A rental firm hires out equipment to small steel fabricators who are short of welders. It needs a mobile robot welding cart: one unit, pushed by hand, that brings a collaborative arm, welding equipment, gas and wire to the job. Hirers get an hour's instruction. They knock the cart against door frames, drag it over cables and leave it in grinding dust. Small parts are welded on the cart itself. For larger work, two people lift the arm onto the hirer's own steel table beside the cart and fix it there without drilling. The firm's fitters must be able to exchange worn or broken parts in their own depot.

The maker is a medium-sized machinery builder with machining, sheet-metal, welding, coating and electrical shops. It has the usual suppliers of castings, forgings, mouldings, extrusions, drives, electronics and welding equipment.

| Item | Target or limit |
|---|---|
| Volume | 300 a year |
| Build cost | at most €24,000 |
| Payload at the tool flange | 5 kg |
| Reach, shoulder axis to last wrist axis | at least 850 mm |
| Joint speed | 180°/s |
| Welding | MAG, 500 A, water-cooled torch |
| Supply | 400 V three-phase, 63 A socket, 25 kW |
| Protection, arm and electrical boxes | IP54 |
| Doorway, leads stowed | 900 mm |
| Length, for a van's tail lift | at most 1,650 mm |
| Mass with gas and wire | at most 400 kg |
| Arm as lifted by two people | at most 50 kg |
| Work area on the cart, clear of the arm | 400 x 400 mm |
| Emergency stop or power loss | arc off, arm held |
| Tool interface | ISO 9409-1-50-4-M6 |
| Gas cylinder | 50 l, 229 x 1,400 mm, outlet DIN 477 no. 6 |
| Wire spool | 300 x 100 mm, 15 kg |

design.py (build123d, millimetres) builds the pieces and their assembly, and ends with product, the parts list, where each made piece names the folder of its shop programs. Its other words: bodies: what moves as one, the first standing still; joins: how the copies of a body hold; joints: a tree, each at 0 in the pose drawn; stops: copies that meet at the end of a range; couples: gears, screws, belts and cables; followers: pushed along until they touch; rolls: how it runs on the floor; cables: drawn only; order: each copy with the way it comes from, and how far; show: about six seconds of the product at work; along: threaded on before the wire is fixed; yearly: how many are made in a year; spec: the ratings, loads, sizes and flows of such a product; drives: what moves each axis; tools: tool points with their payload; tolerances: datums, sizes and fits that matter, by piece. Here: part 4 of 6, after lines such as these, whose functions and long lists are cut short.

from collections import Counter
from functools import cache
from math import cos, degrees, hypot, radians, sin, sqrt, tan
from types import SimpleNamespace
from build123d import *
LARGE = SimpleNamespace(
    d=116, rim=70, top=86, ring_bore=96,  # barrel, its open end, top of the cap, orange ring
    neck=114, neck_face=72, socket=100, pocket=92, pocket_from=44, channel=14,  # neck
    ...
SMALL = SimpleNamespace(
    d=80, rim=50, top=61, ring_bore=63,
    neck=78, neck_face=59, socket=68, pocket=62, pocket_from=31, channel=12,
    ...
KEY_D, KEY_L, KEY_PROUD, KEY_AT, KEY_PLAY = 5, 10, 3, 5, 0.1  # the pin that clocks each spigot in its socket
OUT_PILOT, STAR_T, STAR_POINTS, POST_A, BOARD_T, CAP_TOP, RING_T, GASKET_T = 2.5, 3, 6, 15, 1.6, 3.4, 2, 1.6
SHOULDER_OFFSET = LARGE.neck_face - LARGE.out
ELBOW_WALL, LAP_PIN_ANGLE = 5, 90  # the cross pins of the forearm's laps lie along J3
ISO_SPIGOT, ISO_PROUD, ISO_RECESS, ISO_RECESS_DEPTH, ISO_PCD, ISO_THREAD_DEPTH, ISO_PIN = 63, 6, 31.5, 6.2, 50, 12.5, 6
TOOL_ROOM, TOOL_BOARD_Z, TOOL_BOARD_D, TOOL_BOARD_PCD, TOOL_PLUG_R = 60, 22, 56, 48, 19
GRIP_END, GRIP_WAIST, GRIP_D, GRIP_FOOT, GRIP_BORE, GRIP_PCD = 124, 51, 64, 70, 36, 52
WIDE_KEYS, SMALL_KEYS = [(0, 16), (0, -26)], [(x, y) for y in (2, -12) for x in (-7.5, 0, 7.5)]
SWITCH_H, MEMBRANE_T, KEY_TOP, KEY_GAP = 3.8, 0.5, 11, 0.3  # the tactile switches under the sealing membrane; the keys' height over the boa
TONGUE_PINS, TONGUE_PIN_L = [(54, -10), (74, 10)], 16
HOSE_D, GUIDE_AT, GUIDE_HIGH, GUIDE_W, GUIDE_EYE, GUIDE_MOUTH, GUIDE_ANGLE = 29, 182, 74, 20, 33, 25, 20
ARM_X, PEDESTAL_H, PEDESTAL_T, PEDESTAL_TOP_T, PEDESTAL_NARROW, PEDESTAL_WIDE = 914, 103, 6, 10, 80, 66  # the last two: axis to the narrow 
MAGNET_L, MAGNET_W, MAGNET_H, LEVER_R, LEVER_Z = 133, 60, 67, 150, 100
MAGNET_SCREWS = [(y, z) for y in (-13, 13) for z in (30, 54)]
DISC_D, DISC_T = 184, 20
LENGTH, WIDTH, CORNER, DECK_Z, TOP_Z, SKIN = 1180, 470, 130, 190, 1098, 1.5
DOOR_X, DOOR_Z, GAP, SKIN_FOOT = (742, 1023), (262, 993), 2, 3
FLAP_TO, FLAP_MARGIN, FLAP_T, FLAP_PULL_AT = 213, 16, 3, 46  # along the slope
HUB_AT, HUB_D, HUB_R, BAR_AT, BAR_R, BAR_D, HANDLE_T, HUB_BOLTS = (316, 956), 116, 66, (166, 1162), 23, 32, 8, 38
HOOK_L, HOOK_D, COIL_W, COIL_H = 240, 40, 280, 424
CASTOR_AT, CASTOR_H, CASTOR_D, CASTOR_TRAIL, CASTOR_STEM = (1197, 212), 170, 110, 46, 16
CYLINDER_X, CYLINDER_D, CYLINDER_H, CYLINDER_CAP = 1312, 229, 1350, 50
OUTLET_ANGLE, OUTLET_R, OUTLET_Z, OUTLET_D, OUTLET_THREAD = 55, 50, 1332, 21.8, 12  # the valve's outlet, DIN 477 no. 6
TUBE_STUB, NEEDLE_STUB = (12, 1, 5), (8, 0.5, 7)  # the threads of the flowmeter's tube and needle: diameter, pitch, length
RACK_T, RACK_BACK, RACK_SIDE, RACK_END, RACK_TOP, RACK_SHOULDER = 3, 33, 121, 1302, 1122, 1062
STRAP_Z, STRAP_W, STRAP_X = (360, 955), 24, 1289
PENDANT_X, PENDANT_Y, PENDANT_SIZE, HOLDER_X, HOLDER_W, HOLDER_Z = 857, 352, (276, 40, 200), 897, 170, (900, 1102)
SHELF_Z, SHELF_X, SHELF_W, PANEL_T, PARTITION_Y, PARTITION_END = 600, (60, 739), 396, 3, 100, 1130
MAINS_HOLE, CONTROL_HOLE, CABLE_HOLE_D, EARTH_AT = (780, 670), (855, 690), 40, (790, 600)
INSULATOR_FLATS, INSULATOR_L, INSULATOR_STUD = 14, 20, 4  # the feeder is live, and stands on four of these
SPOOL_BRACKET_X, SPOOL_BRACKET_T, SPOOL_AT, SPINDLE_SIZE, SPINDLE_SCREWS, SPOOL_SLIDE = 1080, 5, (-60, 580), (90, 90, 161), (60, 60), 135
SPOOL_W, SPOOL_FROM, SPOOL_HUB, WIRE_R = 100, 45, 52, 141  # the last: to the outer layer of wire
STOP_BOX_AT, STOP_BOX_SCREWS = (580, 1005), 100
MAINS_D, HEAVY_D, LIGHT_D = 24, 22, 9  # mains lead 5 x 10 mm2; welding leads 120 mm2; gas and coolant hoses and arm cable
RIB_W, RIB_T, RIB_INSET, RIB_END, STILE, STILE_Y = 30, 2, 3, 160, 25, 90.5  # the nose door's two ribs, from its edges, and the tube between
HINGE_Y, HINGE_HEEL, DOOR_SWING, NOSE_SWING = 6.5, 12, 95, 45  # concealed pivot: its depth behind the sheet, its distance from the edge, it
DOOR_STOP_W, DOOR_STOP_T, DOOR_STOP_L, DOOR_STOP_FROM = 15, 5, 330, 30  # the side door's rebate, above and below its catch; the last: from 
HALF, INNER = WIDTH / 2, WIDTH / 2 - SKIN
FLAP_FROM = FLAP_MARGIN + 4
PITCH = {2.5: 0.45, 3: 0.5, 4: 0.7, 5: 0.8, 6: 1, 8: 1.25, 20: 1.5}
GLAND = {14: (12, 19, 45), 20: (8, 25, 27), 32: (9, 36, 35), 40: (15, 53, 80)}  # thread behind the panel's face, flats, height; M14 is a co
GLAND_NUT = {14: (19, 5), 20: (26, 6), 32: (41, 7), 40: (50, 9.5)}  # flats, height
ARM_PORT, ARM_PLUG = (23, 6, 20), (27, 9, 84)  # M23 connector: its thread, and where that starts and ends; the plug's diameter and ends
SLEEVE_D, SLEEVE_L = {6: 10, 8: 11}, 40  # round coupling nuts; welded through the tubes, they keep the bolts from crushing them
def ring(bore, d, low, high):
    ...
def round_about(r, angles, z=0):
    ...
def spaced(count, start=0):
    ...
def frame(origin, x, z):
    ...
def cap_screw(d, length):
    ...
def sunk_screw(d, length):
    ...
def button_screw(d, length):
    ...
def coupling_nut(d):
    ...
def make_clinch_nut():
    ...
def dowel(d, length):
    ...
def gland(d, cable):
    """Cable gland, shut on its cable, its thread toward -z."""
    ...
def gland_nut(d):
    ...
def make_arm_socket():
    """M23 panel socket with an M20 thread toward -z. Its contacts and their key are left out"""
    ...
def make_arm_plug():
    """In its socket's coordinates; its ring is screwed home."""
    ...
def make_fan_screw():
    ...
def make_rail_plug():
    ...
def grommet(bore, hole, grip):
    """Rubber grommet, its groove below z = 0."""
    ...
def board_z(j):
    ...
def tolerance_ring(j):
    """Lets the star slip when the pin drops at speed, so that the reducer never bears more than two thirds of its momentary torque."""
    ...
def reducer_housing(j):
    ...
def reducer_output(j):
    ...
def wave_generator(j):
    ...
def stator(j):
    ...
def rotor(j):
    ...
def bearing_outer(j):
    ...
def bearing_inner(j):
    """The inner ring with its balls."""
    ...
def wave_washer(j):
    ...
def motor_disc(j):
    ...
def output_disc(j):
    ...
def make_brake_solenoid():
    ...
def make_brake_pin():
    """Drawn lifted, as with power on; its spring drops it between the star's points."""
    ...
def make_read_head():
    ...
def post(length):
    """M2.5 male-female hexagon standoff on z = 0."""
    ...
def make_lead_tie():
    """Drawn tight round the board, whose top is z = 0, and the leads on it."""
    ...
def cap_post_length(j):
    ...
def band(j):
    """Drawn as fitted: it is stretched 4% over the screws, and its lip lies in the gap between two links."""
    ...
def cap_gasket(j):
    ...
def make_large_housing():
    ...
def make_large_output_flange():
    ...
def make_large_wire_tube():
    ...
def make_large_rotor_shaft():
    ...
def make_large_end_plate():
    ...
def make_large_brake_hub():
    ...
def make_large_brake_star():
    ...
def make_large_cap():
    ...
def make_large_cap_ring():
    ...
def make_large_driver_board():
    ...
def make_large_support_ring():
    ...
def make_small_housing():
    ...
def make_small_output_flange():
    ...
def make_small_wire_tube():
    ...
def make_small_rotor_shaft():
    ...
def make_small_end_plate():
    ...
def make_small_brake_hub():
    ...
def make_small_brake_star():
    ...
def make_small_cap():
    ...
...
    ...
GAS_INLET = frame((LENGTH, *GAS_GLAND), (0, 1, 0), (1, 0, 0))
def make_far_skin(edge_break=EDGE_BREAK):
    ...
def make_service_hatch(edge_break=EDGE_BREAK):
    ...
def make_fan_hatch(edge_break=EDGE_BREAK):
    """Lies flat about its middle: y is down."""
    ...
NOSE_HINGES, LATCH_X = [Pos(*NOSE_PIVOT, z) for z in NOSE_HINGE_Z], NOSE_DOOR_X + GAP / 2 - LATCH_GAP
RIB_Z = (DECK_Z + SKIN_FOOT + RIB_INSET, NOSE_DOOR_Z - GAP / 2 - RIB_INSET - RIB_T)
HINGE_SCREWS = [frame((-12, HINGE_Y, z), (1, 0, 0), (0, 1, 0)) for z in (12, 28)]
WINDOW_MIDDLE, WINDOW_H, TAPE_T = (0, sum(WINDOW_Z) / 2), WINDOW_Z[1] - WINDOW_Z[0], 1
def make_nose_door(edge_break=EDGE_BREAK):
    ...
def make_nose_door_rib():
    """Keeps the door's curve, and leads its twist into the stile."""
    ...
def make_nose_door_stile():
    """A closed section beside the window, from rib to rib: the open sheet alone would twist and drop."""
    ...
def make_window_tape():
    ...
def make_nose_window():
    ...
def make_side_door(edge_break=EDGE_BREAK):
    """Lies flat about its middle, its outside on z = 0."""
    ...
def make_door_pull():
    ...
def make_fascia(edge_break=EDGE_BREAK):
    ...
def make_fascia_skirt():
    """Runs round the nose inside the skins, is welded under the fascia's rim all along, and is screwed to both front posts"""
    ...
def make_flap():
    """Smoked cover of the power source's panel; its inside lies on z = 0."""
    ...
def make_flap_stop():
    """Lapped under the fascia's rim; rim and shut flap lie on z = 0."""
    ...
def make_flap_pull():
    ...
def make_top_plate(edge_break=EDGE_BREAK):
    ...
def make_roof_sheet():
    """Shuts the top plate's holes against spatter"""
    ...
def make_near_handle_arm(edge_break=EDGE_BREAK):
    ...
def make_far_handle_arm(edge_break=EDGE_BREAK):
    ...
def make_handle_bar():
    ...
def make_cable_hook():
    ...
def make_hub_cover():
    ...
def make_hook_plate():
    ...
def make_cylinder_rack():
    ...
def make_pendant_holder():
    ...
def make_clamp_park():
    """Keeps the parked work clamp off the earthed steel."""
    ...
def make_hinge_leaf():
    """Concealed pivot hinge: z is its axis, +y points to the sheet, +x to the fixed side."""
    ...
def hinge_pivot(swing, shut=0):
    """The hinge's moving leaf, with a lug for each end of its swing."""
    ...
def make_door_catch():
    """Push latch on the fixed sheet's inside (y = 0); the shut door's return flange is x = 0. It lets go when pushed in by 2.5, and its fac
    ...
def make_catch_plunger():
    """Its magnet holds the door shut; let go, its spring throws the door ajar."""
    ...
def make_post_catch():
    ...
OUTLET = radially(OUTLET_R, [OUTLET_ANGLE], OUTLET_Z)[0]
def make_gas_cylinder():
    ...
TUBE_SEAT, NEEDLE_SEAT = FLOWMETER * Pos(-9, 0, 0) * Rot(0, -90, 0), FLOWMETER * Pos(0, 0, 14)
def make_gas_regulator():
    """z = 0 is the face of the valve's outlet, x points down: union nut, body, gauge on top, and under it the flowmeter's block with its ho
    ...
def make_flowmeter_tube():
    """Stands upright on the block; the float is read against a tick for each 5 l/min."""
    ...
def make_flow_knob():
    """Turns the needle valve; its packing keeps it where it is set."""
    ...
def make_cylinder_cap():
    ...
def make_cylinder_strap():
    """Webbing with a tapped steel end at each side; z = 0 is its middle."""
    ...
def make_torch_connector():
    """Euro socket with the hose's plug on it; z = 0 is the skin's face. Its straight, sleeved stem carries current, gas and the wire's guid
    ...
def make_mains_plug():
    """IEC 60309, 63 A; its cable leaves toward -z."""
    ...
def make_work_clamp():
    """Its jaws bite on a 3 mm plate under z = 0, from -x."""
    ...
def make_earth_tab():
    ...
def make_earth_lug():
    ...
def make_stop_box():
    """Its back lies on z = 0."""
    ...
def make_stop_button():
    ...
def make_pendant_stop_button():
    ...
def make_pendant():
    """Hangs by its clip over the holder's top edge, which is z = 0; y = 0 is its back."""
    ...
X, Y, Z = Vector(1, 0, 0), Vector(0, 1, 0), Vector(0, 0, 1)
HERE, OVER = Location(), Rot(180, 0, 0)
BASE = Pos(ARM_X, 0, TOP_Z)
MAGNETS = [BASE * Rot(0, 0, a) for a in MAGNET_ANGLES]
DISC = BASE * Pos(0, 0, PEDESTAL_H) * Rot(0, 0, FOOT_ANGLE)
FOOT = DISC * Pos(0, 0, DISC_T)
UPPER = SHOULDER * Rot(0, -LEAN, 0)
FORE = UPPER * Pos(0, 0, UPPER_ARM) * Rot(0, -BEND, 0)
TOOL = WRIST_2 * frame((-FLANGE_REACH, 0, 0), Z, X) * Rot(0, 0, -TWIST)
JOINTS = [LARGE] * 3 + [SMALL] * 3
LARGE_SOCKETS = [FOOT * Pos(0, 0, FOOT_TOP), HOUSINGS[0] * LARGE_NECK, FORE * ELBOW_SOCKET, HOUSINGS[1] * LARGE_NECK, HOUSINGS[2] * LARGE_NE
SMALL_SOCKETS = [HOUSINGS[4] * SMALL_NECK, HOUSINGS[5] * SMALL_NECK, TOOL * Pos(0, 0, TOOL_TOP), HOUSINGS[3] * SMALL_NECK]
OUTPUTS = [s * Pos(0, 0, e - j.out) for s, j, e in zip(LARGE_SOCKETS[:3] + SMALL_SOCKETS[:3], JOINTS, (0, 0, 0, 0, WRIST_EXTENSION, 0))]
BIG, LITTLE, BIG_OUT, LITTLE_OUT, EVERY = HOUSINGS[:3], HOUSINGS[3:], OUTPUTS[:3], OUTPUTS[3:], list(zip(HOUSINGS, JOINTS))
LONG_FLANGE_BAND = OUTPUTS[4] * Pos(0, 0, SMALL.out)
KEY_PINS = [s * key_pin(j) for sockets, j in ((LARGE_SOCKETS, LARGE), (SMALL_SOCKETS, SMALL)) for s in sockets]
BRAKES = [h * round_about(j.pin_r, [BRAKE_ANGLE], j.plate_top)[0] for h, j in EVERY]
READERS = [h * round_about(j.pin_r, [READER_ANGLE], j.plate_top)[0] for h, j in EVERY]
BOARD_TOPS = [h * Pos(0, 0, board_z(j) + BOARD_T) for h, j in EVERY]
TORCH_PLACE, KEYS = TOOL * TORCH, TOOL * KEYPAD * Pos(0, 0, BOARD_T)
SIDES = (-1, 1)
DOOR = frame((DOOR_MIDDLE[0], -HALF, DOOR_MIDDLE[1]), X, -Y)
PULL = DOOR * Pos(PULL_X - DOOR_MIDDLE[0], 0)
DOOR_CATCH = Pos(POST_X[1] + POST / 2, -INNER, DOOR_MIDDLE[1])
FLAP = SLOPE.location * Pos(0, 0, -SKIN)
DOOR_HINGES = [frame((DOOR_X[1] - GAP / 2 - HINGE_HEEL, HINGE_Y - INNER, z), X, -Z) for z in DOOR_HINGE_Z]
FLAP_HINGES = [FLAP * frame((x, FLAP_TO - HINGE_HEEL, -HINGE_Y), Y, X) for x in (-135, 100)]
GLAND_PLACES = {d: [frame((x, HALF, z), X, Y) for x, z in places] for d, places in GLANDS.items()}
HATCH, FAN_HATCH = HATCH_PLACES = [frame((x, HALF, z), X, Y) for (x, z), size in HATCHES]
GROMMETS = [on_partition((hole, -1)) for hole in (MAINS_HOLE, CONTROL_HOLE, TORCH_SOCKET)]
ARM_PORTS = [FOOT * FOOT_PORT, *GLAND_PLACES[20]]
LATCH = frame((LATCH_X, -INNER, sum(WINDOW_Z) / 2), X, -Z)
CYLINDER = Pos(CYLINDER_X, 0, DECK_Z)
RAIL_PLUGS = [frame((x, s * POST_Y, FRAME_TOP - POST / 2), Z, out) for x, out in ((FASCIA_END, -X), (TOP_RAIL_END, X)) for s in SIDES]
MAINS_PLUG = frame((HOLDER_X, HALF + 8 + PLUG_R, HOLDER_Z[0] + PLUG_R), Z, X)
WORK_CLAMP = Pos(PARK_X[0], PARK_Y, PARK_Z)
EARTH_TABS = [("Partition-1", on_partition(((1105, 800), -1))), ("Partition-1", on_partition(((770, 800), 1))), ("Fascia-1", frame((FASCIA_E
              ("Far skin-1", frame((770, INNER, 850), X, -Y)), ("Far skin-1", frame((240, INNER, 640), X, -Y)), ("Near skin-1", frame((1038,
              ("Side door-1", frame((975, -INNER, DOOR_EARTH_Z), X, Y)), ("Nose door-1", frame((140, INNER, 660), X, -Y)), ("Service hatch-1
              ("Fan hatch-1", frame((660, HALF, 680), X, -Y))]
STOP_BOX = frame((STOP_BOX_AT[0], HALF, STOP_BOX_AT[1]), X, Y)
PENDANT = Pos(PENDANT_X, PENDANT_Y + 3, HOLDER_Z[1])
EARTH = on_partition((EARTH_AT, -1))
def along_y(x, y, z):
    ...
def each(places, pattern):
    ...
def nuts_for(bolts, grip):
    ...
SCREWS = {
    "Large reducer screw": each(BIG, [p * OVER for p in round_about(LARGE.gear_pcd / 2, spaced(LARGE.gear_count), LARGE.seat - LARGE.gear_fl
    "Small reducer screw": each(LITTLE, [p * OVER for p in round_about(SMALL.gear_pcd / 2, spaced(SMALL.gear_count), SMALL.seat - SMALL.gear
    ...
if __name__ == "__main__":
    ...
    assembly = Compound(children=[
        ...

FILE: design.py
        *[place * piece for piece in [make_fan_screw()] for place in SCREWS["Fan screw"]],  # Fan screw
        *[place * piece for piece in [grommet(32, CABLE_HOLE_D, PANEL_T)] for place in GROMMETS],  # Partition grommet
        *[place * piece for piece in [make_rail_plug()] for place in RAIL_PLUGS],  # Rail plug
        *[place * piece for piece in [make_earth_tab()] for place in [tab for panel, tab in EARTH_TABS]],  # Earth tab
        MAINS_PLUG * make_mains_plug(),  # Mains plug-1
        WORK_CLAMP * make_work_clamp(),  # Work clamp-1
        EARTH * ring(4.3, 8, 0, 0.5),  # Earth lock washer-1
        EARTH * Pos(0, 0, 0.5) * make_earth_lug(),  # Earth lug-1
        *[place * piece for piece in [button_screw(4, 6)] for place in SCREWS["Earth screw"]],  # Earth screw
        HERE * make_fascia(),  # Fascia-1
        *[place * piece for piece in [make_clinch_nut()] for place in SCREWS["Fascia nut"]],  # Fascia nut
        *[place * piece for piece in [button_screw(5, 8)] for place in SCREWS["Fascia screw"]],  # Fascia screw
        HERE * make_fascia_skirt(),  # Fascia skirt-1
        *[place * piece for piece in [make_clinch_nut()] for place in SCREWS["Skirt nut"]],  # Skirt nut
        *[place * piece for piece in [button_screw(5, 8)] for place in SCREWS["Skirt screw"]],  # Skirt screw
        FLAP * make_flap(),  # Flap-1
        FLAP * Pos(0, FLAP_PULL_AT - 4, FLAP_T) * make_flap_pull(),  # Flap pull-1
        *[place * piece for piece in [button_screw(4, 10)] for place in SCREWS["Flap pull screw"]],  # Flap pull screw
        HERE * make_roof_sheet(),  # Roof sheet-1
        HERE * make_top_plate(),  # Top plate-1
        *[place * piece for piece in [sunk_screw(6, 25)] for place in SCREWS["Top bolt"]],  # Top bolt
        *[place * piece for piece in [coupling_nut(6)] for place in SCREWS["Top nut"]],  # Top nut
        HERE * make_near_skin(),  # Near skin-1
        HERE * make_far_skin(),  # Far skin-1
        *[place * piece for piece in [make_clinch_nut()] for place in SCREWS["Skin nut"]],  # Skin nut
        *[place * piece for piece in [button_screw(5, 10)] for place in SCREWS["Skin screw"]],  # Skin screw
        DOOR * make_side_door(),  # Side door-1
        PULL * make_door_pull(),  # Door pull-1
        *[place * piece for piece in [button_screw(4, 8)] for place in SCREWS["Door pull screw"]],  # Door pull screw, thread lock
        HERE * make_nose_door(),  # Nose door-1
        *[place * piece for piece in [make_nose_door_rib()] for place in [Pos(0, 0, z) for z in RIB_Z]],  # Nose door rib
        Pos(SKIN + STILE / 2, STILE_Y, RIB_Z[0] + RIB_T) * make_nose_door_stile(),  # Nose door stile-1
        frame((SKIN + TAPE_T, *WINDOW_MIDDLE), Y, X) * make_nose_window(),  # Nose window-1
        frame((SKIN, *WINDOW_MIDDLE), Y, X) * make_window_tape(),  # Window tape-1
        *[place * piece for piece in [make_hinge_leaf()] for place in DOOR_HINGES],  # Hinge leaf
        *[place * piece for piece in [hinge_pivot(DOOR_SWING)] for place in DOOR_HINGES],  # Hinge pivot
        *[place * piece for piece in [make_hinge_leaf()] for place in NOSE_HINGES],  # Nose hinge leaf
        *[place * piece for piece in [hinge_pivot(NOSE_SWING, -5)] for place in NOSE_HINGES],  # Nose hinge pivot
        *[place * piece for piece in [make_hinge_leaf()] for place in FLAP_HINGES],  # Torque hinge leaf
        *[place * piece for piece in [hinge_pivot(DOOR_SWING)] for place in FLAP_HINGES],  # Torque hinge pivot
        *[place * piece for piece in [button_screw(4, 6)] for place in SCREWS["Hinge screw"]],  # Hinge screw, thread lock
        LATCH * make_door_catch(),  # Nose door catch-1
        LATCH * make_catch_plunger(),  # Catch plunger-1
        DOOR_CATCH * make_post_catch(),  # Side door catch-1
        *[place * piece for piece in [make_door_stop()] for place in [DOOR_CATCH * Pos(DOOR_STOP_W / 2, DOOR_STOP_T / 2, s * (DOOR_STOP_FROM + DOOR_STOP_L / 2)) for s in SIDES]],  # Door stop
        FLAP * Pos(0, FLAP_FROM - GAP / 2) * make_flap_stop(),  # Flap stop-1
        GLAND_PLACES[32][0] * gland(32, HEAVY_D),  # Large gland-1
        GLAND_PLACES[32][1] * gland(32, MAINS_D),  # Mains gland-1
        *[place * piece for piece in [gland_nut(32)] for place in nuts_for(GLAND_PLACES[32], SKIN)],  # Large gland nut
        GAS_INLET * gland(20, LIGHT_D),  # Small gland-1
        ARM_PORTS[1] * make_arm_socket(),  # Cabinet socket-1
        ARM_PORTS[1] * make_arm_plug(),  # Cabinet plug-1
        *[place * piece for piece in [gland_nut(20)] for place in nuts_for([GAS_INLET, *GLAND_PLACES[20]], SKIN)],  # Small gland nut
        GLAND_PLACES[40][0] * make_torch_connector(),  # Torch connector-1
        *[place * piece for piece in [gland_nut(40)] for place in nuts_for(GLAND_PLACES[40], SKIN)],  # Connector nut
        *[place * piece for piece in [gland(14, LIGHT_D)] for place in GLAND_PLACES[14]],  # Coolant coupling
        *[place * piece for piece in [gland_nut(14)] for place in nuts_for(GLAND_PLACES[14], SKIN)],  # Coolant coupling nut
        HATCH * make_service_hatch(),  # Service hatch-1
        FAN_HATCH * make_fan_hatch(),  # Fan hatch-1
        *[place * piece for piece in [make_clinch_nut()] for place in SCREWS["Hatch nut"]],  # Hatch nut
        *[place * piece for piece in [button_screw(5, 6)] for place in SCREWS["Hatch screw"]],  # Hatch screw
        STOP_BOX * make_stop_box(),  # Stop box-1
        STOP_BOX * Pos(-38, 0) * make_stop_button(),  # Emergency stop button-1
        *[place * piece for piece in [button_screw(4, 10)] for place in SCREWS["Stop box screw"]],  # Stop box screw
        HERE * make_pendant_holder(),  # Pendant holder-1
        *[place * piece for piece in [make_clinch_nut()] for place in SCREWS["Holder nut"]],  # Holder nut
        *[place * piece for piece in [button_screw(5, 8)] for place in SCREWS["Holder screw"]],  # Holder screw
        HERE * make_clamp_park(),  # Clamp park-1
        *[place * piece for piece in [button_screw(4, 6)] for place in SCREWS["Park screw"]],  # Park screw, thread lock
        PENDANT * make_pendant(),  # Teach pendant-1
        PENDANT * frame((14 - PENDANT_SIZE[0] / 2, PENDANT_SIZE[1], -56), X, Y) * make_pendant_stop_button(),  # Pendant stop button-1
        frame((HUB_AT[0], -HALF, HUB_AT[1]), X, -Y) * make_near_handle_arm(),  # Near handle arm-1
        frame((HUB_AT[0], HALF + HANDLE_T, HUB_AT[1]), X, -Y) * make_far_handle_arm(),  # Far handle arm-1
        along_y(BAR_AT[0], -HALF, BAR_AT[1]) * make_handle_bar(),  # Handle bar-1
        along_y(HUB_AT[0], HALF + HANDLE_T, HUB_AT[1]) * make_cable_hook(),  # Cable hook-1
        along_y(HUB_AT[0], HALF + HANDLE_T + HOOK_L, HUB_AT[1]) * make_hook_plate(),  # Hook plate-1
        *[place * piece for piece in [sunk_screw(8, 25)] for place in SCREWS["Handle bolt"]],  # Handle bolt
        *[place * piece for piece in [coupling_nut(8)] for place in SCREWS["Handle nut"]],  # Handle nut
        frame((HUB_AT[0], -HALF - HANDLE_T, HUB_AT[1]), X, -Y) * make_hub_cover(),  # Hub cover-1
        HERE * make_cylinder_rack(),  # Cylinder rack-1
        *[place * piece for piece in [button_screw(6, 16)] for place in SCREWS["Rack bolt"]],  # Rack bolt
        *[place * piece for piece in [coupling_nut(6)] for place in SCREWS["Rack nut"]],  # Rack nut
        *[place * piece for piece in [button_screw(5, 8)] for place in SCREWS["Rack foot screw"]],  # Rack foot screw
        CYLINDER * make_gas_cylinder(),  # Gas cylinder-1
        CYLINDER * Pos(0, 0, CYLINDER_H) * make_cylinder_cap(),  # Cylinder cap-1
        CYLINDER * OUTLET * make_gas_regulator(),  # Gas regulator-1
        CYLINDER * OUTLET * TUBE_SEAT * make_flowmeter_tube(),  # Flowmeter tube-1
        CYLINDER * OUTLET * NEEDLE_SEAT * make_flow_knob(),  # Flow knob-1
        *[place * piece for piece in [make_cylinder_strap()] for place in [Pos(CYLINDER_X, 0, z) for z in STRAP_Z]],  # Cylinder strap
        *[place * piece for piece in [button_screw(5, 8)] for place in SCREWS["Strap screw"]],  # Strap screw
        BASE * make_pedestal_top(),  # Pedestal top-1
        *[place * piece for piece in [make_pedestal_window_plate()] for place in [m * Rot(0, 0, 60) * frame((PEDESTAL_WIDE - PEDESTAL_T, 0, 0), Y, X) for m in MAGNETS]],  # Pedestal window plate
        *[place * piece for piece in [make_pedestal_magnet_plate()] for place in [m * frame((PEDESTAL_NARROW - PEDESTAL_T, 0, 0), Y, X) for m in MAGNETS]],  # Pedestal magnet plate
        *[place * piece for piece in [make_magnet()] for place in MAGNETS],  # Magnet
        *[place * piece for piece in [make_magnet_lever()] for place in [m * Pos(LEVER_R, 0, LEVER_Z) for m in MAGNETS]],  # Magnet lever
        *[place * piece for piece in [cap_screw(6, 16)] for place in SCREWS["Magnet screw"]],  # Magnet screw
        DISC * make_insulating_disc(),  # Insulating disc-1
        *[place * piece for piece in [make_threaded_bush()] for place in each([DISC], DISC_BUSHES)],  # Threaded bush
        *[place * piece for piece in [make_disc_sleeve()] for place in each([DISC], DISC_SCREWS)],  # Disc sleeve
        *[place * piece for piece in [cap_screw(8, 20)] for place in SCREWS["Disc screw"]],  # Disc screw
        *[place * piece for piece in [dowel(8, 20)] for place in [DISC * p * Pos(0, 0, DISC_T - 11) for p in FOOT_PINS]],  # Foot pin
        FOOT * make_foot(),  # Foot-1
        *[place * piece for piece in [cap_screw(8, 25)] for place in SCREWS["Foot bolt"]],  # Foot bolt
        ARM_PORTS[0] * make_arm_socket(),  # Foot socket-1
        ARM_PORTS[0] * make_arm_plug(),  # Foot plug-1
        *[place * piece for piece in [make_large_housing()] for place in BIG],  # Large housing
        *[place * piece for piece in [stator(LARGE)] for place in BIG],  # Large stator
        *[place * piece for piece in [rotor(LARGE)] for place in BIG],  # Large rotor
        *[place * piece for piece in [reducer_housing(LARGE)] for place in BIG],  # Large reducer
        *[place * piece for piece in [reducer_output(LARGE)] for place in BIG_OUT],  # Large reducer output
        *[place * piece for piece in [wave_generator(LARGE)] for place in BIG],  # Large wave generator
        *[place * piece for piece in [cap_screw(4, 16)] for place in SCREWS["Large reducer screw"]],  # Large reducer screw, thread lock
        *[place * piece for piece in [make_large_output_flange()] for place in BIG_OUT],  # Large output flange
        *[place * piece for piece in [cap_screw(4, 12)] for place in SCREWS["Large output screw"]],  # Large output screw, thread lock
        *[place * piece for piece in [make_large_wire_tube()] for place in BIG_OUT],  # Large wire tube
        *[place * piece for piece in [make_large_rotor_shaft()] for place in BIG],  # Large rotor shaft
        *[place * piece for piece in [bearing_inner(LARGE)] for place in BIG],  # Large bearing inner ring
        *[place * piece for piece in [bearing_outer(LARGE)] for place in BIG],  # Large bearing outer ring
        *[place * piece for piece in [wave_washer(LARGE)] for place in BIG],  # Large wave washer
        *[place * piece for piece in [make_large_end_plate()] for place in BIG],  # Large end plate
        *[place * piece for piece in [cap_screw(3, 16)] for place in SCREWS["Large plate screw"]],  # Large plate screw
        *[place * piece for piece in [make_large_brake_hub()] for place in BIG],  # Large brake hub
        BIG[0] * tolerance_ring(LARGE),  # Base tolerance ring-1
        *[place * piece for piece in [tolerance_ring(LARGE)] for place in BIG[1:]],  # Large tolerance ring
        *[place * piece for piece in [make_large_brake_star()] for place in BIG],  # Large brake star
        *[place * piece for piece in [cap_screw(*LARGE.rotor_screw)] for place in SCREWS["Large rotor screw"]],  # Large rotor screw, thread lock
        *[place * piece for piece in [motor_disc(LARGE)] for place in BIG],  # Large motor encoder disc
        *[place * piece for piece in [output_disc(LARGE)] for place in BIG_OUT],  # Large output encoder disc
        *[place * piece for piece in [make_large_driver_board()] for place in [h * Pos(0, 0, board_z(LARGE)) for h in BIG]],  # Large driver board
        *[place * piece for piece in [make_large_support_ring()] for place in [h * Pos(0, 0, board_z(LARGE)) for h in BIG]],  # Large support ring
        *[place * piece for piece in [post(cap_post_length(LARGE))] for place in SCREWS["Large cap post"]],  # Large cap post
        *[place * piece for piece in [cap_gasket(LARGE)] for place in BIG],  # Large cap gasket
        *[place * piece for piece in [make_large_cap()] for place in BIG],  # Large cap
        *[place * piece for piece in [make_large_cap_ring()] for place in BIG],  # Large cap ring
        *[place * piece for piece in [sunk_screw(4, 12)] for place in SCREWS["Large neck screw"]],  # Large neck screw, thread lock
        *[place * piece for piece in [band(LARGE)] for place in LARGE_SOCKETS],  # Large seal band
        *[place * piece for piece in [make_small_housing()] for place in LITTLE],  # Small housing
        *[place * piece for piece in [stator(SMALL)] for place in LITTLE],  # Small stator
        *[place * piece for piece in [rotor(SMALL)] for place in LITTLE],  # Small rotor
        *[place * piece for piece in [reducer_housing(SMALL)] for place in LITTLE],  # Small reducer
        *[place * piece for piece in [reducer_output(SMALL)] for place in LITTLE_OUT],  # Small reducer output
        *[place * piece for piece in [wave_generator(SMALL)] for place in LITTLE],  # Small wave generator
        *[place * piece for piece in [cap_screw(3, 12)] for place in SCREWS["Small reducer screw"]],  # Small reducer screw, thread lock
        *[place * piece for piece in [make_small_output_flange()] for place in LITTLE_OUT[::2]],  # Small output flange
        OUTPUTS[4] * make_long_output_flange(),  # Long output flange-1
        *[place * piece for piece in [cap_screw(3, 12)] for place in SCREWS["Small output screw"]],  # Small output screw, thread lock
        *[place * piece for piece in [make_small_wire_tube()] for place in LITTLE_OUT],  # Small wire tube
        *[place * piece for piece in [make_small_rotor_shaft()] for place in LITTLE],  # Small rotor shaft
        *[place * piece for piece in [bearing_inner(SMALL)] for place in LITTLE],  # Small bearing inner ring
        *[place * piece for piece in [bearing_outer(SMALL)] for place in LITTLE],  # Small bearing outer ring
        *[place * piece for piece in [wave_washer(SMALL)] for place in LITTLE],  # Small wave washer
        *[place * piece for piece in [make_small_end_plate()] for place in LITTLE],  # Small end plate
        *[place * piece for piece in [cap_screw(3, 12)] for place in SCREWS["Small plate screw"]],  # Small plate screw
        *[place * piece for piece in [make_small_brake_hub()] for place in LITTLE],  # Small brake hub
        *[place * piece for piece in [tolerance_ring(SMALL)] for place in LITTLE],  # Small tolerance ring
        *[place * piece for piece in [make_small_brake_star()] for place in LITTLE],  # Small brake star
        *[place * piece for piece in [cap_screw(*SMALL.rotor_screw)] for place in SCREWS["Small rotor screw"]],  # Small rotor screw, thread lock
        *[place * piece for piece in [motor_disc(SMALL)] for place in LITTLE],  # Small motor encoder disc
        *[place * piece for piece in [output_disc(SMALL)] for place in LITTLE_OUT],  # Small output encoder disc
        *[place * piece for piece in [make_small_driver_board()] for place in [h * Pos(0, 0, board_z(SMALL)) for h in LITTLE]],  # Small driver board
        *[place * piece for piece in [make_small_support_ring()] for place in [h * Pos(0, 0, board_z(SMALL)) for h in LITTLE]],  # Small support ring
        *[place * piece for piece in [post(cap_post_length(SMALL))] for place in SCREWS["Small cap post"]],  # Small cap post
        *[place * piece for piece in [cap_gasket(SMALL)] for place in LITTLE],  # Small cap gasket
        *[place * piece for piece in [make_small_cap()] for place in LITTLE],  # Small cap
        *[place * piece for piece in [make_small_cap_ring()] for place in LITTLE],  # Small cap ring
        *[place * piece for piece in [sunk_screw(3, 10)] for place in SCREWS["Small neck screw"]],  # Small neck screw, thread lock
        *[place * piece for piece in [band(SMALL)] for place in [*SMALL_SOCKETS, LONG_FLANGE_BAND]],  # Small seal band
        *[place * piece for piece in [dowel(KEY_D, KEY_L)] for place in KEY_PINS],  # Key pin

        *[place * piece for piece in [make_brake_solenoid()] for place in BRAKES],  # Brake solenoid
        *[place * piece for piece in [make_brake_pin()] for place in BRAKES],  # Brake pin
        *[place * piece for piece in [make_read_head()] for place in READERS],  # Encoder read head
        *[place * piece for piece in [cap_screw(2.5, 8)] for place in SCREWS["Bracket screw"]],  # Bracket screw, thread lock
        *[place * piece for piece in [post(POST_A)] for place in SCREWS["Board post"]],  # Board post, thread lock
        *[place * piece for piece in [sunk_screw(2.5, 8)] for place in SCREWS["Cap screw"]],  # Cap screw
        *[place * piece for piece in [make_lead_tie()] for place in [board * Pos(0, -j.tie_r) for board, j in zip(BOARD_TOPS, JOINTS)]],  # Lead tie
        UPPER * Pos(0, -SHOULDER_OFFSET, 0) * Rot(0, 0, 90) * make_upper_arm_tube(),  # Upper arm tube-1
        FORE * make_elbow(),  # Elbow-1
        FORE * make_forearm_tube(),  # Forearm tube-1
        FORE * Rot(0, 0, LAP_PIN_ANGLE) * make_forearm_ring(),  # Forearm ring-1
        *[place * piece for piece in [dowel(KEY_D, KEY_L)] for place in each([FORE], LAP_PINS)],  # Lap pin
        FORE * make_hose_guide(),  # Hose guide-1
        *[place * piece for piece in [sunk_screw(4, 8)] for place in SCREWS["Guide screw"]],  # Guide screw, thread lock
        FORE * Pos(GUIDE_HIGH, 0, GUIDE_AT + GUIDE_W / 2) * grommet(HOSE_D + 1, GUIDE_EYE, GUIDE_W),  # Guide grommet-1
        TOOL * make_tool_flange(),  # Tool flange-1
        TOOL * Pos(0, 0, TOOL_BOARD_Z) * make_tool_board(),  # Tool board-1
        *[place * piece for piece in [cap_screw(2.5, 6)] for place in SCREWS["Tool board screw"]],  # Tool board screw
        *[place * piece for piece in [make_flange_button()] for place in each([TOOL], TOOL_PORTS[:2])],  # Flange button
        TOOL * TOOL_PORTS[2] * make_tool_socket(),  # Tool socket-1
        TOOL * Pos(ISO_PCD / 2, 0, 0) * make_tool_pin(),  # Tool pin-1
        TOOL * make_force_sensor(),  # Force sensor-1
        *[place * piece for piece in [cap_screw(6, 16)] for place in SCREWS["Sensor screw"]],  # Sensor screw
        TOOL * make_grip(),  # Grip-1
        *[place * piece for piece in [cap_screw(4, 12)] for place in SCREWS["Grip screw"]],  # Grip screw
        TOOL * KEYPAD * make_key_board(),  # Key board-1
        KEYS * make_key_bezel(),  # Key bezel-1
        *[place * piece for piece in [make_key_switch()] for place in [KEYS * Pos(*p) for p in WIDE_KEYS + SMALL_KEYS]],  # Key switch
        KEYS * Pos(0, 0, SWITCH_H) * make_key_membrane(),  # Key membrane-1
        *[place * piece for piece in [make_wide_key()] for place in [KEYS * Pos(*p, KEY_SEAT) for p in WIDE_KEYS]],  # Wide key
        *[place * piece for piece in [make_small_key()] for place in [KEYS * Pos(*p, KEY_SEAT) for p in SMALL_KEYS]],  # Small key
        TOOL * Pos(0, 0, -GRIP_END) * make_torch_plate(),  # Torch plate-1
        *[place * piece for piece in [sunk_screw(5, 20)] for place in SCREWS["Torch plate screw"]],  # Torch plate screw, thread lock
        TOOL * make_torch_link(),  # Torch link-1
        *[place * piece for piece in [button_screw(6, 16)] for place in SCREWS["Tongue screw"]],  # Tongue screw, thread lock
        *[place * piece for piece in [dowel(KEY_D, TONGUE_PIN_L)] for place in [TOOL * Pos(*p, LINK_UNDER + 1) for p in TONGUE_PINS]],  # Tongue pin
        TORCH_PLACE * make_torch_clamp(),  # Torch clamp-1
        TORCH_PLACE * TORCH_PIN * dowel(KEY_D, KEY_L),  # Torch pin-1
        *[place * piece for piece in [sunk_screw(5, 16)] for place in SCREWS["Link screw"]],  # Link screw, thread lock
        *[place * piece for piece in [cap_screw(4, 20)] for place in SCREWS["Clamp screw"]],  # Clamp screw
        TORCH_PLACE * make_torch_body(),  # Torch body-1
        TORCH_PLACE * make_torch_neck(),  # Torch neck-1
        TORCH_PLACE * NOZZLE * make_torch_nozzle(),  # Torch nozzle-1
    ])

# ---------------------------------------------------------------- product
S235, DC01, A356 = "mild steel S235", "steel DC01", "aluminium A356"
AL6061, AL6063, AL5052 = "aluminium 6061-T6", "aluminium 6063-T6", "aluminium 5052-H32"
WHITE, GREY, DARK, BLACK = "#f2f2f0 paint", "#b4b4b4 paint", "#404040 paint", "#1c1c1c paint"


def xyz(v):
    return [round(c, 5) for c in Vector(v)]


def at(place, *point):
    return xyz((place * Pos(*point)).position if point else place.position)


def way(place, direction=Z):
    return xyz((place * Pos(direction)).position - place.position)


def thread(d, pitch, start, end, male=False):
    return {"male": male, "d": d, "pitch": pitch, "from": list(start), "to": list(end)}


def threads_at(places, d, depth):
    return [thread(d, PITCH[d], at(p), at(p, 0, 0, depth)) for p in places]


def stub_thread(stub, seat=HERE, male=False):
    d, pitch, length = stub
    return thread(d, pitch, at(seat), at(seat, 0, 0, -length), male)


def post_threads(length):
    return [thread(2.5, 0.45, (0, 0, 0), (0, 0, -6), True), thread(2.5, 0.45, (0, 0, length), (0, 0, length - 6))]


ARM_SOCKET_THREADS = [thread(20, 1.5, (0, 0, 0), (0, 0, -GLAND[20][0]), True), thread(ARM_PORT[0], 1, (0, 0, ARM_PORT[2]), (0, 0, ARM_PORT[1]), True)]
ARM_PLUG_THREADS = [thread(ARM_PORT[0], 1, (0, 0, ARM_PLUG[1]), (0, 0, ARM_PORT[2]))]
REGULATOR = "shielding gas cylinder regulator, DIN 477 no. 6, 200 bar to 4 bar, with gauge, relief valve, needle valve and float flowmeter 0 to 30 l/min"

PIECES = {
    "Deck plate": {"folder": "deck_plate", "material": S235, "finish": DARK},
    "Deck rim": {"folder": "deck_rim", "material": S235, "finish": DARK},
    "Deck rail": {"folder": "deck_rail", "material": S235, "finish": DARK},
    "Deck cross rail": {"folder": "deck_cross_rail", "material": S235, "finish": DARK},
    "Axle bracket": {"folder": "axle_bracket", "material": S235, "finish": DARK},
    "Stub axle": {"folder": "stub_axle", "material": "structural steel S355", "finish": DARK},
    "Castor pad": {"folder": "castor_pad", "material": S235, "finish": DARK},
    "Front post": {"folder": "front_post", "material": S235, "finish": DARK},
    "Middle post": {"folder": "middle_post", "material": S235, "finish": DARK},
    "Rear post": {"folder": "rear_post", "material": S235, "finish": DARK},
    "Top rail": {"folder": "top_rail", "material": S235, "finish": DARK},
    "Cross rail": {"folder": "cross_rail", "material": S235, "finish": DARK},
    "Fascia rail": {"folder": "fascia_rail", "material": S235, "finish": DARK},
    "Tie rail": {"folder": "tie_rail", "material": S235, "finish": DARK},
    "Hinge arm": {"folder": "hinge_arm", "material": S235, "finish": DARK},
    "Shelf": {"folder": "shelf", "material": S235, "finish": DARK},
    "Partition": {"folder": "partition", "material": S235, "finish": DARK},
    "Spool bracket": {"folder": "spool_bracket", "material": S235, "finish": DARK},
    "Wheel": {"bought": "wheel 286 x 36, solid rubber tyre, ball bearings, bore 20, 150 kg", "material": "rubber", "finish": "#1c1c1c rubber", "grams": 2100},
    "Wheel cover": {"bought": "snap-on wheel cover 212", "material": "PP", "finish": "#262626 plastic", "grams": 130},
    "Wheel washer": {"bought": "large washer 6.6 x 26 x 2", "material": "steel", "finish": "zinc steel", "grams": 8},
    "Wheel screw, thread lock": {"bought": "ISO7380 M6x12"},
    "Castor stem": {"bought": "swivel castor 110 x 38 with brake, stem M16 x 14, height 170, 200 kg", "material": "steel", "finish": "zinc steel", "grams": 160, "threads": [thread(CASTOR_STEM, 2, (0, 0, 0), (0, 0, 14), True)]},
    "Castor fork": {"bought": "swivel castor 110 x 38 with brake, stem M16 x 14, height 170, 200 kg", "material": "steel", "finish": "zinc steel", "grams": 800},
    "Castor wheel": {"bought": "swivel castor 110 x 38 with brake, stem M16 x 14, height 170, 200 kg", "material": "polyurethane", "finish": "#1c1c1c rubber", "grams": 330},
    "Water cooler": {"bought": "torch water cooler 400 V 300 W with pump and fan, 6 litres, front filler", "material": "steel", "finish": "grey paint", "grams": 18000},
    "Cooler screw, thread lock": {"bought": "ISO7380 M5x8"},
    "Power source": {"bought": "MIG/MAG inverter power source 500 A, 400 V three-phase 22 kW, Modbus TCP, with fan, thermal cut-out and coolant interlock input", "material": "steel", "finish": "#3a3a3a paint", "grams": 40000},
    "Power source screw, thread lock": {"bought": "ISO7380 M5x8"},
    "Spool spindle": {"bought": "spool spindle 51 with friction brake", "material": "PA6", "finish": "black plastic", "grams": 400, "threads": [thread(48, 3, (0, 0, SPINDLE_SIZE[2]), (0, 0, SPOOL_FROM + SPOOL_W), True)]},
    "Wire spool": {"bought": "welding wire 1.2 on spool D300, 15 kg", "material": "steel", "finish": "copper", "grams": 15000},
    "Spindle nut": {"bought": "plastic spool nut M48 x 3", "material": "PA6", "finish": "black plastic", "grams": 45, "threads": [thread(48, 3, (0, 0, SPOOL_FROM + SPOOL_W), (0, 0, SPOOL_FROM + SPOOL_W + 15))]},
    "Feeder insulator": {"bought": "standoff insulator 14 x 20, M4 stud and M4 insert, 1 kV", "material": "glass-filled polyester", "finish": "#8a2a1c plastic", "grams": 9, "threads": [thread(4, 0.7, (0, 0, 0), (0, 0, -INSULATOR_STUD), True), thread(4, 0.7, (0, 0, INSULATOR_L), (0, 0, INSULATOR_L - 6))]},
    "Wire feeder": {"bought": "four-roll wire feeder 24 V 80 W, 0.8 to 1.6 wire, 25 m/min, with clamp block for a Euro socket's guide tube", "material": "aluminium", "finish": "black paint", "grams": 4500},
    "Distribution box": {"bought": "distribution box 400 V 63 A with isolator switch, breakers, fuses, two safety contactors with 24 V coils, earth-current monitor, 24 V 5 A supply and earth bar", "material": "steel", "finish": "light grey paint", "grams": 5400},
    "Robot controller": {"bought": "robot control box 245 x 180 x 44.5, 230 V in, 48 V 42 A and 24 V out, two-channel stop input and output", "material": "steel", "finish": "zinc steel", "grams": 2500},
    "Router": {"bought": "industrial Ethernet router 24 V 5 W", "material": "steel", "finish": "black paint", "grams": 280},
    "Gas valve": {"bought": "shielding gas solenoid valve 24 V 5 W, 4 bar, 25 l/min", "material": "brass", "finish": "brass", "grams": 300},
    "Brake chopper": {"bought": "brake chopper for a 48 V bus, switches at 54 V, resistor 2.2 ohm, 100 W lasting, 1300 W peak, with thermal cut-out", "material": "aluminium", "finish": "aluminium", "grams": 550},
    "Flow switch": {"bought": "coolant flow switch for hose DN5, 6 bar, reed contact 24 V, opens under 0.7 l/min", "material": "brass", "finish": "brass", "grams": 180},
    "Box screw, thread lock": {"bought": "ISO7380 M4x6"},
    "Fan": {"bought": "axial fan 120 x 120 x 38, 24 V 20 W, 310 m3/h, 200 Pa", "material": "PBT", "finish": "black plastic", "grams": 390},
    "Fan guard": {"bought": "wire finger guard 120", "material": "steel", "finish": "zinc steel", "grams": 45},
    "Fan screw": {"bought": "TAPPING 5.5x13", "finish": "zinc steel"},
    "Partition grommet": {"bought": "rubber grommet for a 40 mm hole, 40 x 32, 3 mm panel", "material": "rubber EPDM", "finish": "black rubber", "grams": 7},
    "Rail plug": {"bought": "ribbed tube end plug for tube 30 x 30 x 1-2.5", "material": "polyethylene", "finish": "black plastic", "grams": 5},
    "Earth tab": {"bought": "weld-on earth lug 20 x 12 with two blades 6.3 x 0.8", "material": "mild steel S235", "finish": "copper", "grams": 2},
    "Mains plug": {"bought": "mains plug IEC 60309, 400 V 63 A, 3P+N+E", "material": "PA6", "finish": "red plastic", "grams": 640},
    "Work clamp": {"bought": "sprung welding return clamp 500 A, a clip with brass jaws", "material": "brass", "finish": "brass", "grams": 600},
    "Earth lock washer": {"bought": "serrated lock washer DIN 6798 A 4.3", "material": "spring steel", "finish": "zinc steel", "grams": 0.2},
    "Earth lug": {"bought": "crimp ring terminal M4, 10 mm2", "material": "copper", "finish": "tin", "grams": 2},
    "Earth screw": {"bought": "ISO7380 M4x6", "finish": "zinc steel"},
    "Fascia": {"folder": "fascia", "material": DC01, "finish": "#333333 paint"},
    "Fascia nut": {"bought": "CLINCH M5"},
    "Fascia screw": {"bought": "ISO7380 M5x8"},
    "Fascia skirt": {"folder": "fascia_skirt", "material": DC01, "finish": "#333333 paint"},
    "Skirt nut": {"bought": "CLINCH M5"},
    "Skirt screw": {"bought": "ISO7380 M5x8"},
    "Flap": {"folder": "flap", "material": "PC", "finish": "#3b3b3d plastic"},
    "Flap pull": {"folder": "flap_pull", "material": AL6061, "finish": "#1c1c1c anodised aluminium"},
    "Flap pull screw": {"bought": "ISO7380 M4x10"},
    "Roof sheet": {"folder": "roof_sheet", "material": DC01, "finish": "#050505 paint"},
    "Top plate": {"folder": "top_plate", "material": S235, "finish": "blackened steel"},
    "Top bolt": {"bought": "ISO10642 M6x25", "finish": "blackened steel"},
    "Top nut": {"bought": "round coupling nut M6, 10 x 40", "material": "mild steel S235", "finish": "steel", "grams": 17, "threads": [thread(6, PITCH[6], (0, 0, 0), (0, 0, SLEEVE_L))]},
    "Near skin": {"folder": "near_skin", "material": DC01, "finish": WHITE},
    "Far skin": {"folder": "far_skin", "material": DC01, "finish": WHITE},
    "Skin nut": {"bought": "CLINCH M5"},
    "Skin screw": {"bought": "ISO7380 M5x10"},
    "Side door": {"folder": "side_door", "material": DC01, "finish": WHITE},
    "Door pull": {"folder": "door_pull", "material": AL6061, "finish": GREY},
    "Door pull screw, thread lock": {"bought": "ISO7380 M4x8"},
    "Nose door": {"folder": "nose_door", "material": DC01, "finish": WHITE},
    "Nose door rib": {"folder": "nose_door_rib", "material": DC01, "finish": WHITE},
    "Nose door stile": {"folder": "nose_door_stile", "material": S235, "finish": WHITE},
    "Nose window": {"folder": "nose_window", "material": "PC", "finish": "#3b3b3d plastic"},
    "Window tape": {"bought": "double-sided acrylic foam tape 13 x 1", "material": "foam", "finish": "black rubber", "grams": 10},
    "Hinge leaf": {"bought": "concealed pivot hinge with stops, 95 degrees", "material": "mild steel S235", "finish": "steel", "grams": 36},
    "Hinge pivot": {"bought": "concealed pivot hinge with stops, 95 degrees", "material": "mild steel S235", "finish": "steel", "grams": 42},
    "Nose hinge leaf": {"bought": "concealed pivot hinge with stops, -5 to 45 degrees", "material": "mild steel S235", "finish": "steel", "grams": 36},
    "Nose hinge pivot": {"bought": "concealed pivot hinge with stops, -5 to 45 degrees", "material": "mild steel S235", "finish": "steel", "grams": 42, "threads": threads_at(HINGE_SCREWS, 4, -5)},
    "Torque hinge leaf": {"bought": "concealed torque hinge with stops, 95 degrees, 0.3 N m", "material": "mild steel S235", "finish": "steel", "grams": 38},
    "Torque hinge pivot": {"bought": "concealed torque hinge with stops, 95 degrees, 0.3 N m", "material": "mild steel S235", "finish": "steel", "grams": 42},
    "Hinge screw, thread lock": {"bought": "ISO7380 M4x6", "finish": "zinc steel"},
    "Nose door catch": {"bought": "self-adhesive magnetic push latch 54 x 34 with sprung plunger, 30 N, 2.5 mm push, 12 mm throw", "material": "ABS", "finish": "black plastic", "grams": 20},
    "Catch plunger": {"bought": "self-adhesive magnetic push latch 54 x 34 with sprung plunger, 30 N, 2.5 mm push, 12 mm throw", "material": "ABS", "finish": "black plastic", "grams": 5},
    "Side door catch": {"bought": "self-adhesive magnetic catch 15 N", "material": "ABS", "finish": "black plastic", "grams": 18},
    "Large gland": {"bought": "nylon cable gland M32 x 1.5 with its seals, shut on a cable of 22", "material": "PA6", "finish": "black plastic", "grams": 30, "threads": [thread(32, 1.5, (0, 0, 0), (0, 0, -GLAND[32][0]), True)]},
    "Mains gland": {"bought": "nylon cable gland M32 x 1.5 with its seals, shut on a cable of 24", "material": "PA6", "finish": "black plastic", "grams": 30, "threads": [thread(32, 1.5, (0, 0, 0), (0, 0, -GLAND[32][0]), True)]},
    "Large gland nut": {"bought": "lock nut M32 x 1.5", "material": "PA6", "finish": "black plastic", "grams": 6, "threads": [thread(32, 1.5, (0, 0, 0), (0, 0, GLAND_NUT[32][1]))]},
    "Small gland": {"bought": "nylon cable gland M20 x 1.5 with its seals, shut on a cable of 9", "material": "PA6", "finish": "black plastic", "grams": 10, "threads": [thread(20, 1.5, (0, 0, 0), (0, 0, -GLAND[20][0]), True)]},
    "Cabinet socket": {"bought": "keyed M23 panel socket, M20 x 1.5, IP67, female, two contacts of 30 A and two for data", "material": "brass", "finish": "nickel", "grams": 45, "threads": ARM_SOCKET_THREADS},
    "Cabinet plug": {"bought": "keyed M23 cable plug, IP67, male, two contacts of 30 A and two for data", "material": "zinc", "finish": "nickel", "grams": 110, "threads": ARM_PLUG_THREADS},
    "Small gland nut": {"bought": "lock nut M20 x 1.5", "material": "PA6", "finish": "black plastic", "grams": 2, "threads": [thread(20, 1.5, (0, 0, 0), (0, 0, GLAND_NUT[20][1]))]},
    "Torch connector": {"bought": "Euro central torch connector 500 A, insulated panel socket M40 x 1.5 with straight stem and guide tube, and the plug of the hose", "material": "PA6", "finish": "black plastic", "grams": 480, "threads": [thread(40, 1.5, (0, 0, 0), (0, 0, -GLAND[40][0]), True)]},
    "Connector nut": {"bought": "lock nut M40 x 1.5", "material": "PA6", "finish": "black plastic", "grams": 9, "threads": [thread(40, 1.5, (0, 0, 0), (0, 0, GLAND_NUT[40][1]))]},
    "Coolant coupling": {"bought": "self-sealing bulkhead quick coupling DN5, M14 x 1, with the plug of the torch's water hose", "material": "brass", "finish": "nickel", "grams": 60, "threads": [thread(14, 1, (0, 0, 0), (0, 0, -GLAND[14][0]), True)]},
    "Coolant coupling nut": {"bought": "lock nut M14 x 1", "material": "brass", "finish": "nickel", "grams": 6, "threads": [thread(14, 1, (0, 0, 0), (0, 0, GLAND_NUT[14][1]))]},
    "Service hatch": {"folder": "service_hatch", "material": DC01, "finish": WHITE},
    "Fan hatch": {"folder": "fan_hatch", "material": DC01, "finish": WHITE},
    "Hatch nut": {"bought": "CLINCH M5"},
    "Hatch screw": {"bought": "ISO7380 M5x6", "finish": "zinc steel"},
    "Stop box": {"bought": "emergency stop and button box 136 x 60 x 66, two channels, 24 V", "material": "ABS", "finish": "#2b2b2b plastic", "grams": 450, "threads": [thread(4, 0.7, (s * STOP_BOX_SCREWS / 2, 0, 0), (s * STOP_BOX_SCREWS / 2, 0, 10)) for s in SIDES]},
    "Emergency stop button": {"bought": "emergency stop and button box 136 x 60 x 66, two channels, 24 V", "material": "ABS", "finish": "red plastic", "grams": 40},
    "Stop box screw": {"bought": "ISO7380 M4x10"},
    "Pendant holder": {"folder": "pendant_holder", "material": S235, "finish": GREY},
    "Holder nut": {"bought": "CLINCH M5"},
    "Holder screw": {"bought": "ISO7380 M5x8"},
    "Clamp park": {"folder": "clamp_park", "material": "phenolic laminate", "finish": "brown plastic"},
    "Park screw, thread lock": {"bought": "ISO7380 M4x6"},
    "Teach pendant": {"bought": "teach pendant, 10 inch touch screen, 24 V, with emergency stop, three-position enabling switch and hanging clip", "material": "ABS", "finish": "#d6d6d6 plastic", "grams": 1500},
    "Pendant stop button": {"bought": "teach pendant, 10 inch touch screen, 24 V, with emergency stop, three-position enabling switch and hanging clip", "material": "ABS", "finish": "red plastic", "grams": 15},
    "Near handle arm": {"folder": "near_handle_arm", "material": AL5052, "finish": GREY},
    "Far handle arm": {"folder": "far_handle_arm", "material": AL5052, "finish": GREY},
    "Handle bar": {"folder": "handle_bar", "material": AL6063, "finish": GREY},
    "Cable hook": {"folder": "cable_hook", "material": AL6063, "finish": GREY},
    "Hook plate": {"folder": "hook_plate", "material": AL5052, "finish": GREY},
    "Handle bolt": {"bought": "ISO10642 M8x25"},
    "Handle nut": {"bought": "round coupling nut M8, 11 x 40", "material": "mild steel S235", "finish": "steel", "grams": 17, "threads": [thread(8, PITCH[8], (0, 0, 0), (0, 0, SLEEVE_L))]},
    "Hub cover": {"folder": "hub_cover", "material": AL5052, "finish": WHITE},
    "Cylinder rack": {"folder": "cylinder_rack", "material": S235, "finish": "#484848 paint"},
    "Rack bolt": {"bought": "ISO7380 M6x16"},
    "Rack nut": {"bought": "round coupling nut M6, 10 x 40", "material": "mild steel S235", "finish": "steel", "grams": 17, "threads": [thread(6, PITCH[6], (0, 0, 0), (0, 0, SLEEVE_L))]},
    "Rack foot screw": {"bought": "ISO7380 M5x8", "finish": "blackened steel"},
    "Gas cylinder": {"bought": "shielding gas cylinder 50 litres, 229 x 1400, with valve and cap", "material": "steel", "finish": "aluminium", "grams": 64000, "threads": [thread(OUTLET_D, 1.814, at(OUTLET), at(OUTLET, 0, 0, -OUTLET_THREAD - 3), True)]},
    "Cylinder cap": {"bought": "shielding gas cylinder 50 litres, 229 x 1400, with valve and cap", "material": "steel", "finish": "#262626 paint", "grams": 700},
    "Gas regulator": {"bought": REGULATOR, "material": "brass", "finish": "nickel", "grams": 850,
                      "threads": [thread(OUTLET_D, 1.814, (0, 0, 0), (0, 0, -OUTLET_THREAD)), stub_thread(TUBE_STUB, TUBE_SEAT), stub_thread(NEEDLE_STUB, NEEDLE_SEAT)]},
    "Flowmeter tube": {"bought": REGULATOR, "material": "PC", "finish": "clear", "grams": 25, "threads": [stub_thread(TUBE_STUB, male=True)]},
    "Flow knob": {"bought": REGULATOR, "material": "brass", "finish": "black plastic", "grams": 15, "threads": [stub_thread(NEEDLE_STUB, male=True)]},
    "Cylinder strap": {"bought": "cylinder strap 24 wide with buckle and tapped ends", "material": "webbing", "finish": "black fabric", "grams": 140, "threads": [thread(5, 0.8, (STRAP_X - CYLINDER_X, s * RACK_SIDE, z), (STRAP_X - CYLINDER_X, s * (RACK_SIDE - 6), z)) for s in SIDES for z in (-7, 7)]},
    "Strap screw": {"bought": "ISO7380 M5x8", "finish": "blackened steel"},
    "Pedestal top": {"folder": "pedestal_top", "material": S235, "finish": BLACK},
    "Pedestal window plate": {"folder": "pedestal_window_plate", "material": S235, "finish": "#454545 paint"},
    "Pedestal magnet plate": {"folder": "pedestal_magnet_plate", "material": S235, "finish": BLACK},
    "Magnet": {"bought": "lever-switched permanent magnet 133 x 60 x 67, holds 300 kg", "material": "steel", "finish": "#262626 paint", "grams": 3600, "threads": [thread(6, 1, (PEDESTAL_NARROW, y, z), (PEDESTAL_NARROW + 12, y, z)) for y, z in MAGNET_SCREWS]},
    "Magnet lever": {"bought": "lever-switched permanent magnet 133 x 60 x 67, holds 300 kg", "material": "steel", "finish": "#262626 plastic", "grams": 260},
    "Magnet screw": {"bought": "ISO4762 M6x16", "finish": "blackened steel"},
    "Insulating disc": {"folder": "insulating_disc", "material": "acetal (POM)", "finish": "#f2f2f0 plastic"},
    "Threaded bush": {"bought": "flanged threaded bush M8, 12 x 16, knurled", "material": "steel", "finish": "zinc steel", "grams": 14, "threads": [thread(8, 1.25, (0, 0, 4), (0, 0, DISC_T))]},
    "Disc sleeve": {"bought": "flanged compression limiter M8, 11 x 9, knurled", "material": "steel", "finish": "zinc steel", "grams": 4.5},
    "Disc screw": {"bought": "ISO4762 M8x20"},
    "Foot pin": {"bought": "ISO2338 8x20", "finish": "blackened steel"},
    "Foot": {"folder": "foot", "material": AL6061, "finish": WHITE},
    "Foot bolt": {"bought": "ISO4762 M8x25", "finish": "zinc steel"},
    "Foot socket": {"bought": "keyed M23 panel socket, M20 x 1.5, IP67, male, two contacts of 30 A and two for data", "material": "brass", "finish": "nickel", "grams": 45, "threads": ARM_SOCKET_THREADS},
    "Foot plug": {"bought": "keyed M23 cable plug, IP67, female, two contacts of 30 A and two for data", "material": "zinc", "finish": "nickel", "grams": 110, "threads": ARM_PLUG_THREADS},
    "Large housing": {"folder": "large_housing", "material": A356, "finish": WHITE},
    "Large stator": {"bought": "frameless torque motor 85 x 23, bore 51, 2.4 N m, 48 V", "material": "electrical steel and copper", "finish": "copper", "grams": 464},
    "Large rotor": {"bought": "frameless torque motor 85 x 23, bore 51, 2.4 N m, 48 V", "material": "steel and magnets", "finish": "nickel", "grams": 191},
    "Large reducer": {"bought": "strain wave reducer, hollow unit 25, 100 to 1, 67 N m, bore 29, flange 110, with crossed roller bearing", "material": "alloy steel", "finish": "grey steel", "grams": 1370},
    "Large reducer output": {"bought": "strain wave reducer, hollow unit 25, 100 to 1, 67 N m, bore 29, flange 110, with crossed roller bearing", "material": "bearing steel", "finish": "bright steel", "grams": 420, "threads": threads_at(round_about(LARGE.out_pcd / 2, spaced(LARGE.gear_count), LARGE.out), LARGE.radial[0], 1.5 * LARGE.radial[0])},
    "Large wave generator": {"bought": "strain wave reducer, hollow unit 25, 100 to 1, 67 N m, bore 29, flange 110, with crossed roller bearing", "material": "alloy steel", "finish": "bright steel", "grams": 200, "threads": threads_at(round_about(LARGE.in_pcd / 2, spaced(6), LARGE.in_face), 3, -4.5)},
    "Large reducer screw, thread lock": {"bought": "ISO4762 M4x16"},
    "Large output flange": {"folder": "large_output_flange", "material": "aluminium 7075-T6", "finish": "aluminium"},
    "Large output screw, thread lock": {"bought": "ISO4762 M4x12"},
    "Large wire tube": {"folder": "large_wire_tube", "material": AL6061, "finish": "aluminium"},
    "Large rotor shaft": {"folder": "large_rotor_shaft", "material": "aluminium 7075-T6", "finish": "aluminium"},
    "Large bearing inner ring": {"bought": "ball bearing 6809, 45 x 58 x 7", "material": "bearing steel", "finish": "ground steel", "grams": 20},
    "Large bearing outer ring": {"bought": "ball bearing 6809, 45 x 58 x 7", "material": "bearing steel", "finish": "ground steel", "grams": 20},
    "Large wave washer": {"bought": "wave washer for a 58 bore, 2 free, drawn flat", "material": "spring steel", "finish": "blackened steel", "grams": 1},
    "Large end plate": {"folder": "large_end_plate", "material": AL6061, "finish": "aluminium"},
    "Large plate screw": {"bought": "ISO4762 M3x16"},
    "Large brake hub": {"folder": "large_brake_hub", "material": "steel C45", "finish": "blackened steel"},
    "Base tolerance ring": {"bought": "tolerance ring 60 x 2.6 x 0.5, slips at 1 N m, waves drawn flat", "material": "spring steel", "finish": "bright steel", "grams": 1},
    "Large tolerance ring": {"bought": "tolerance ring 60 x 2.6 x 0.5, slips at 1.8 N m, waves drawn flat", "material": "spring steel", "finish": "bright steel", "grams": 1},
    "Large brake star": {"folder": "large_brake_star", "material": "steel C45", "finish": "blackened steel"},
    "Large rotor screw, thread lock": {"bought": "ISO4762 M3x50"},
    "Large motor encoder disc": {"bought": "optical incremental encoder disc 62 x 55, 4096 lines", "material": "glass", "finish": "chrome", "grams": 2},
    "Large output encoder disc": {"bought": "optical absolute encoder disc 51 on a hub, 19 bit", "material": "aluminium", "finish": "chrome", "grams": 6},
    "Large driver board": {"folder": "large_driver_board", "material": "FR4", "finish": "green plastic"},
    "Large support ring": {"folder": "large_support_ring", "material": "phenolic laminate", "finish": "brown plastic"},
    "Large cap post": {"bought": "male-female hexagon standoff M2.5 x 30", "material": "brass", "finish": "brass", "grams": 5, "threads": post_threads(cap_post_length(LARGE))},
    "Large cap gasket": {"bought": "self-adhesive gasket of closed-cell silicone foam 116 x 110 x 2.4, drawn squeezed to 1.6", "material": "silicone foam", "finish": "#dcdcdc rubber", "grams": 1},
    "Large cap": {"folder": "large_cap", "material": AL6061, "finish": WHITE},
    "Large cap ring": {"folder": "large_cap_ring", "material": AL6061, "finish": "#ea7a0c paint"},
    "Large neck screw, thread lock": {"bought": "ISO10642 M4x12"},
    "Large seal band": {"bought": "silicone seal band 108 x 12.5 x 1, drawn stretched", "material": "silicone", "finish": "#f2f2f0 rubber", "grams": 5},
    "Small housing": {"folder": "small_housing", "material": A356, "finish": WHITE},
    "Small stator": {"bought": "frameless torque motor 60 x 10, bore 33, 0.5 N m, 48 V", "material": "electrical steel and copper", "finish": "copper", "grams": 140},
    "Small rotor": {"bought": "frameless torque motor 60 x 10, bore 33, 0.5 N m, 48 V", "material": "steel and magnets", "finish": "nickel", "grams": 54},
    "Small reducer": {"bought": "strain wave reducer, hollow unit 14, 100 to 1, 7.8 N m, bore 14, with crossed roller bearing", "material": "alloy steel", "finish": "grey steel", "grams": 483},
    "Small reducer output": {"bought": "strain wave reducer, hollow unit 14, 100 to 1, 7.8 N m, bore 14, with crossed roller bearing", "material": "bearing steel", "finish": "bright steel", "grams": 142, "threads": threads_at(round_about(SMALL.out_pcd / 2, spaced(SMALL.gear_count), SMALL.out), SMALL.radial[0], 1.5 * SMALL.radial[0])},
    "Small wave generator": {"bought": "strain wave reducer, hollow unit 14, 100 to 1, 7.8 N m, bore 14, with crossed roller bearing", "material": "alloy steel", "finish": "bright steel", "grams": 74, "threads": threads_at(round_about(SMALL.in_pcd / 2, spaced(6), SMALL.in_face), 3, -4.5)},
    "Small reducer screw, thread lock": {"bought": "ISO4762 M3x12"},
    "Small output flange": {"folder": "small_output_flange", "material": "aluminium 7075-T6", "finish": "aluminium"},
    "Long output flange": {"folder": "long_output_flange", "material": "aluminium 7075-T6", "finish": WHITE},
    "Small output screw, thread lock": {"bought": "ISO4762 M3x12"},
    "Small wire tube": {"folder": "small_wire_tube", "material": AL6061, "finish": "aluminium"},
    "Small rotor shaft": {"folder": "small_rotor_shaft", "material": "aluminium 7075-T6", "finish": "aluminium"},
    "Small bearing inner ring": {"bought": "ball bearing 6706, 30 x 37 x 4", "material": "bearing steel", "finish": "ground steel", "grams": 4},
    "Small bearing outer ring": {"bought": "ball bearing 6706, 30 x 37 x 4", "material": "bearing steel", "finish": "ground steel", "grams": 4},
    "Small wave washer": {"bought": "wave washer for a 37 bore, 2 free, drawn flat", "material": "spring steel", "finish": "blackened steel", "grams": 1},
    "Small end plate": {"folder": "small_end_plate", "material": AL6061, "finish": "aluminium"},
    "Small plate screw": {"bought": "ISO4762 M3x12"},
    "Small brake hub": {"folder": "small_brake_hub", "material": "steel C45", "finish": "blackened steel"},
    "Small tolerance ring": {"bought": "tolerance ring 34 x 2.6 x 0.5, slips at 0.25 N m, waves drawn flat", "material": "spring steel", "finish": "bright steel", "grams": 1},
    "Small brake star": {"folder": "small_brake_star", "material": "steel C45", "finish": "blackened steel"},
    "Small rotor screw, thread lock": {"bought": "ISO4762 M3x30"},
    "Small motor encoder disc": {"bought": "optical incremental encoder disc 36 x 29, 4096 lines", "material": "glass", "finish": "chrome", "grams": 2},
    "Small output encoder disc": {"bought": "optical absolute encoder disc 25 on a hub, 19 bit", "material": "aluminium", "finish": "chrome", "grams": 2},
    "Small driver board": {"folder": "small_driver_board", "material": "FR4", "finish": "green plastic"},
    "Small support ring": {"folder": "small_support_ring", "material": "phenolic laminate", "finish": "brown plastic"},
    "Small cap post": {"bought": "male-female hexagon standoff M2.5 x 10", "material": "brass", "finish": "brass", "grams": 2, "threads": post_threads(cap_post_length(SMALL))},
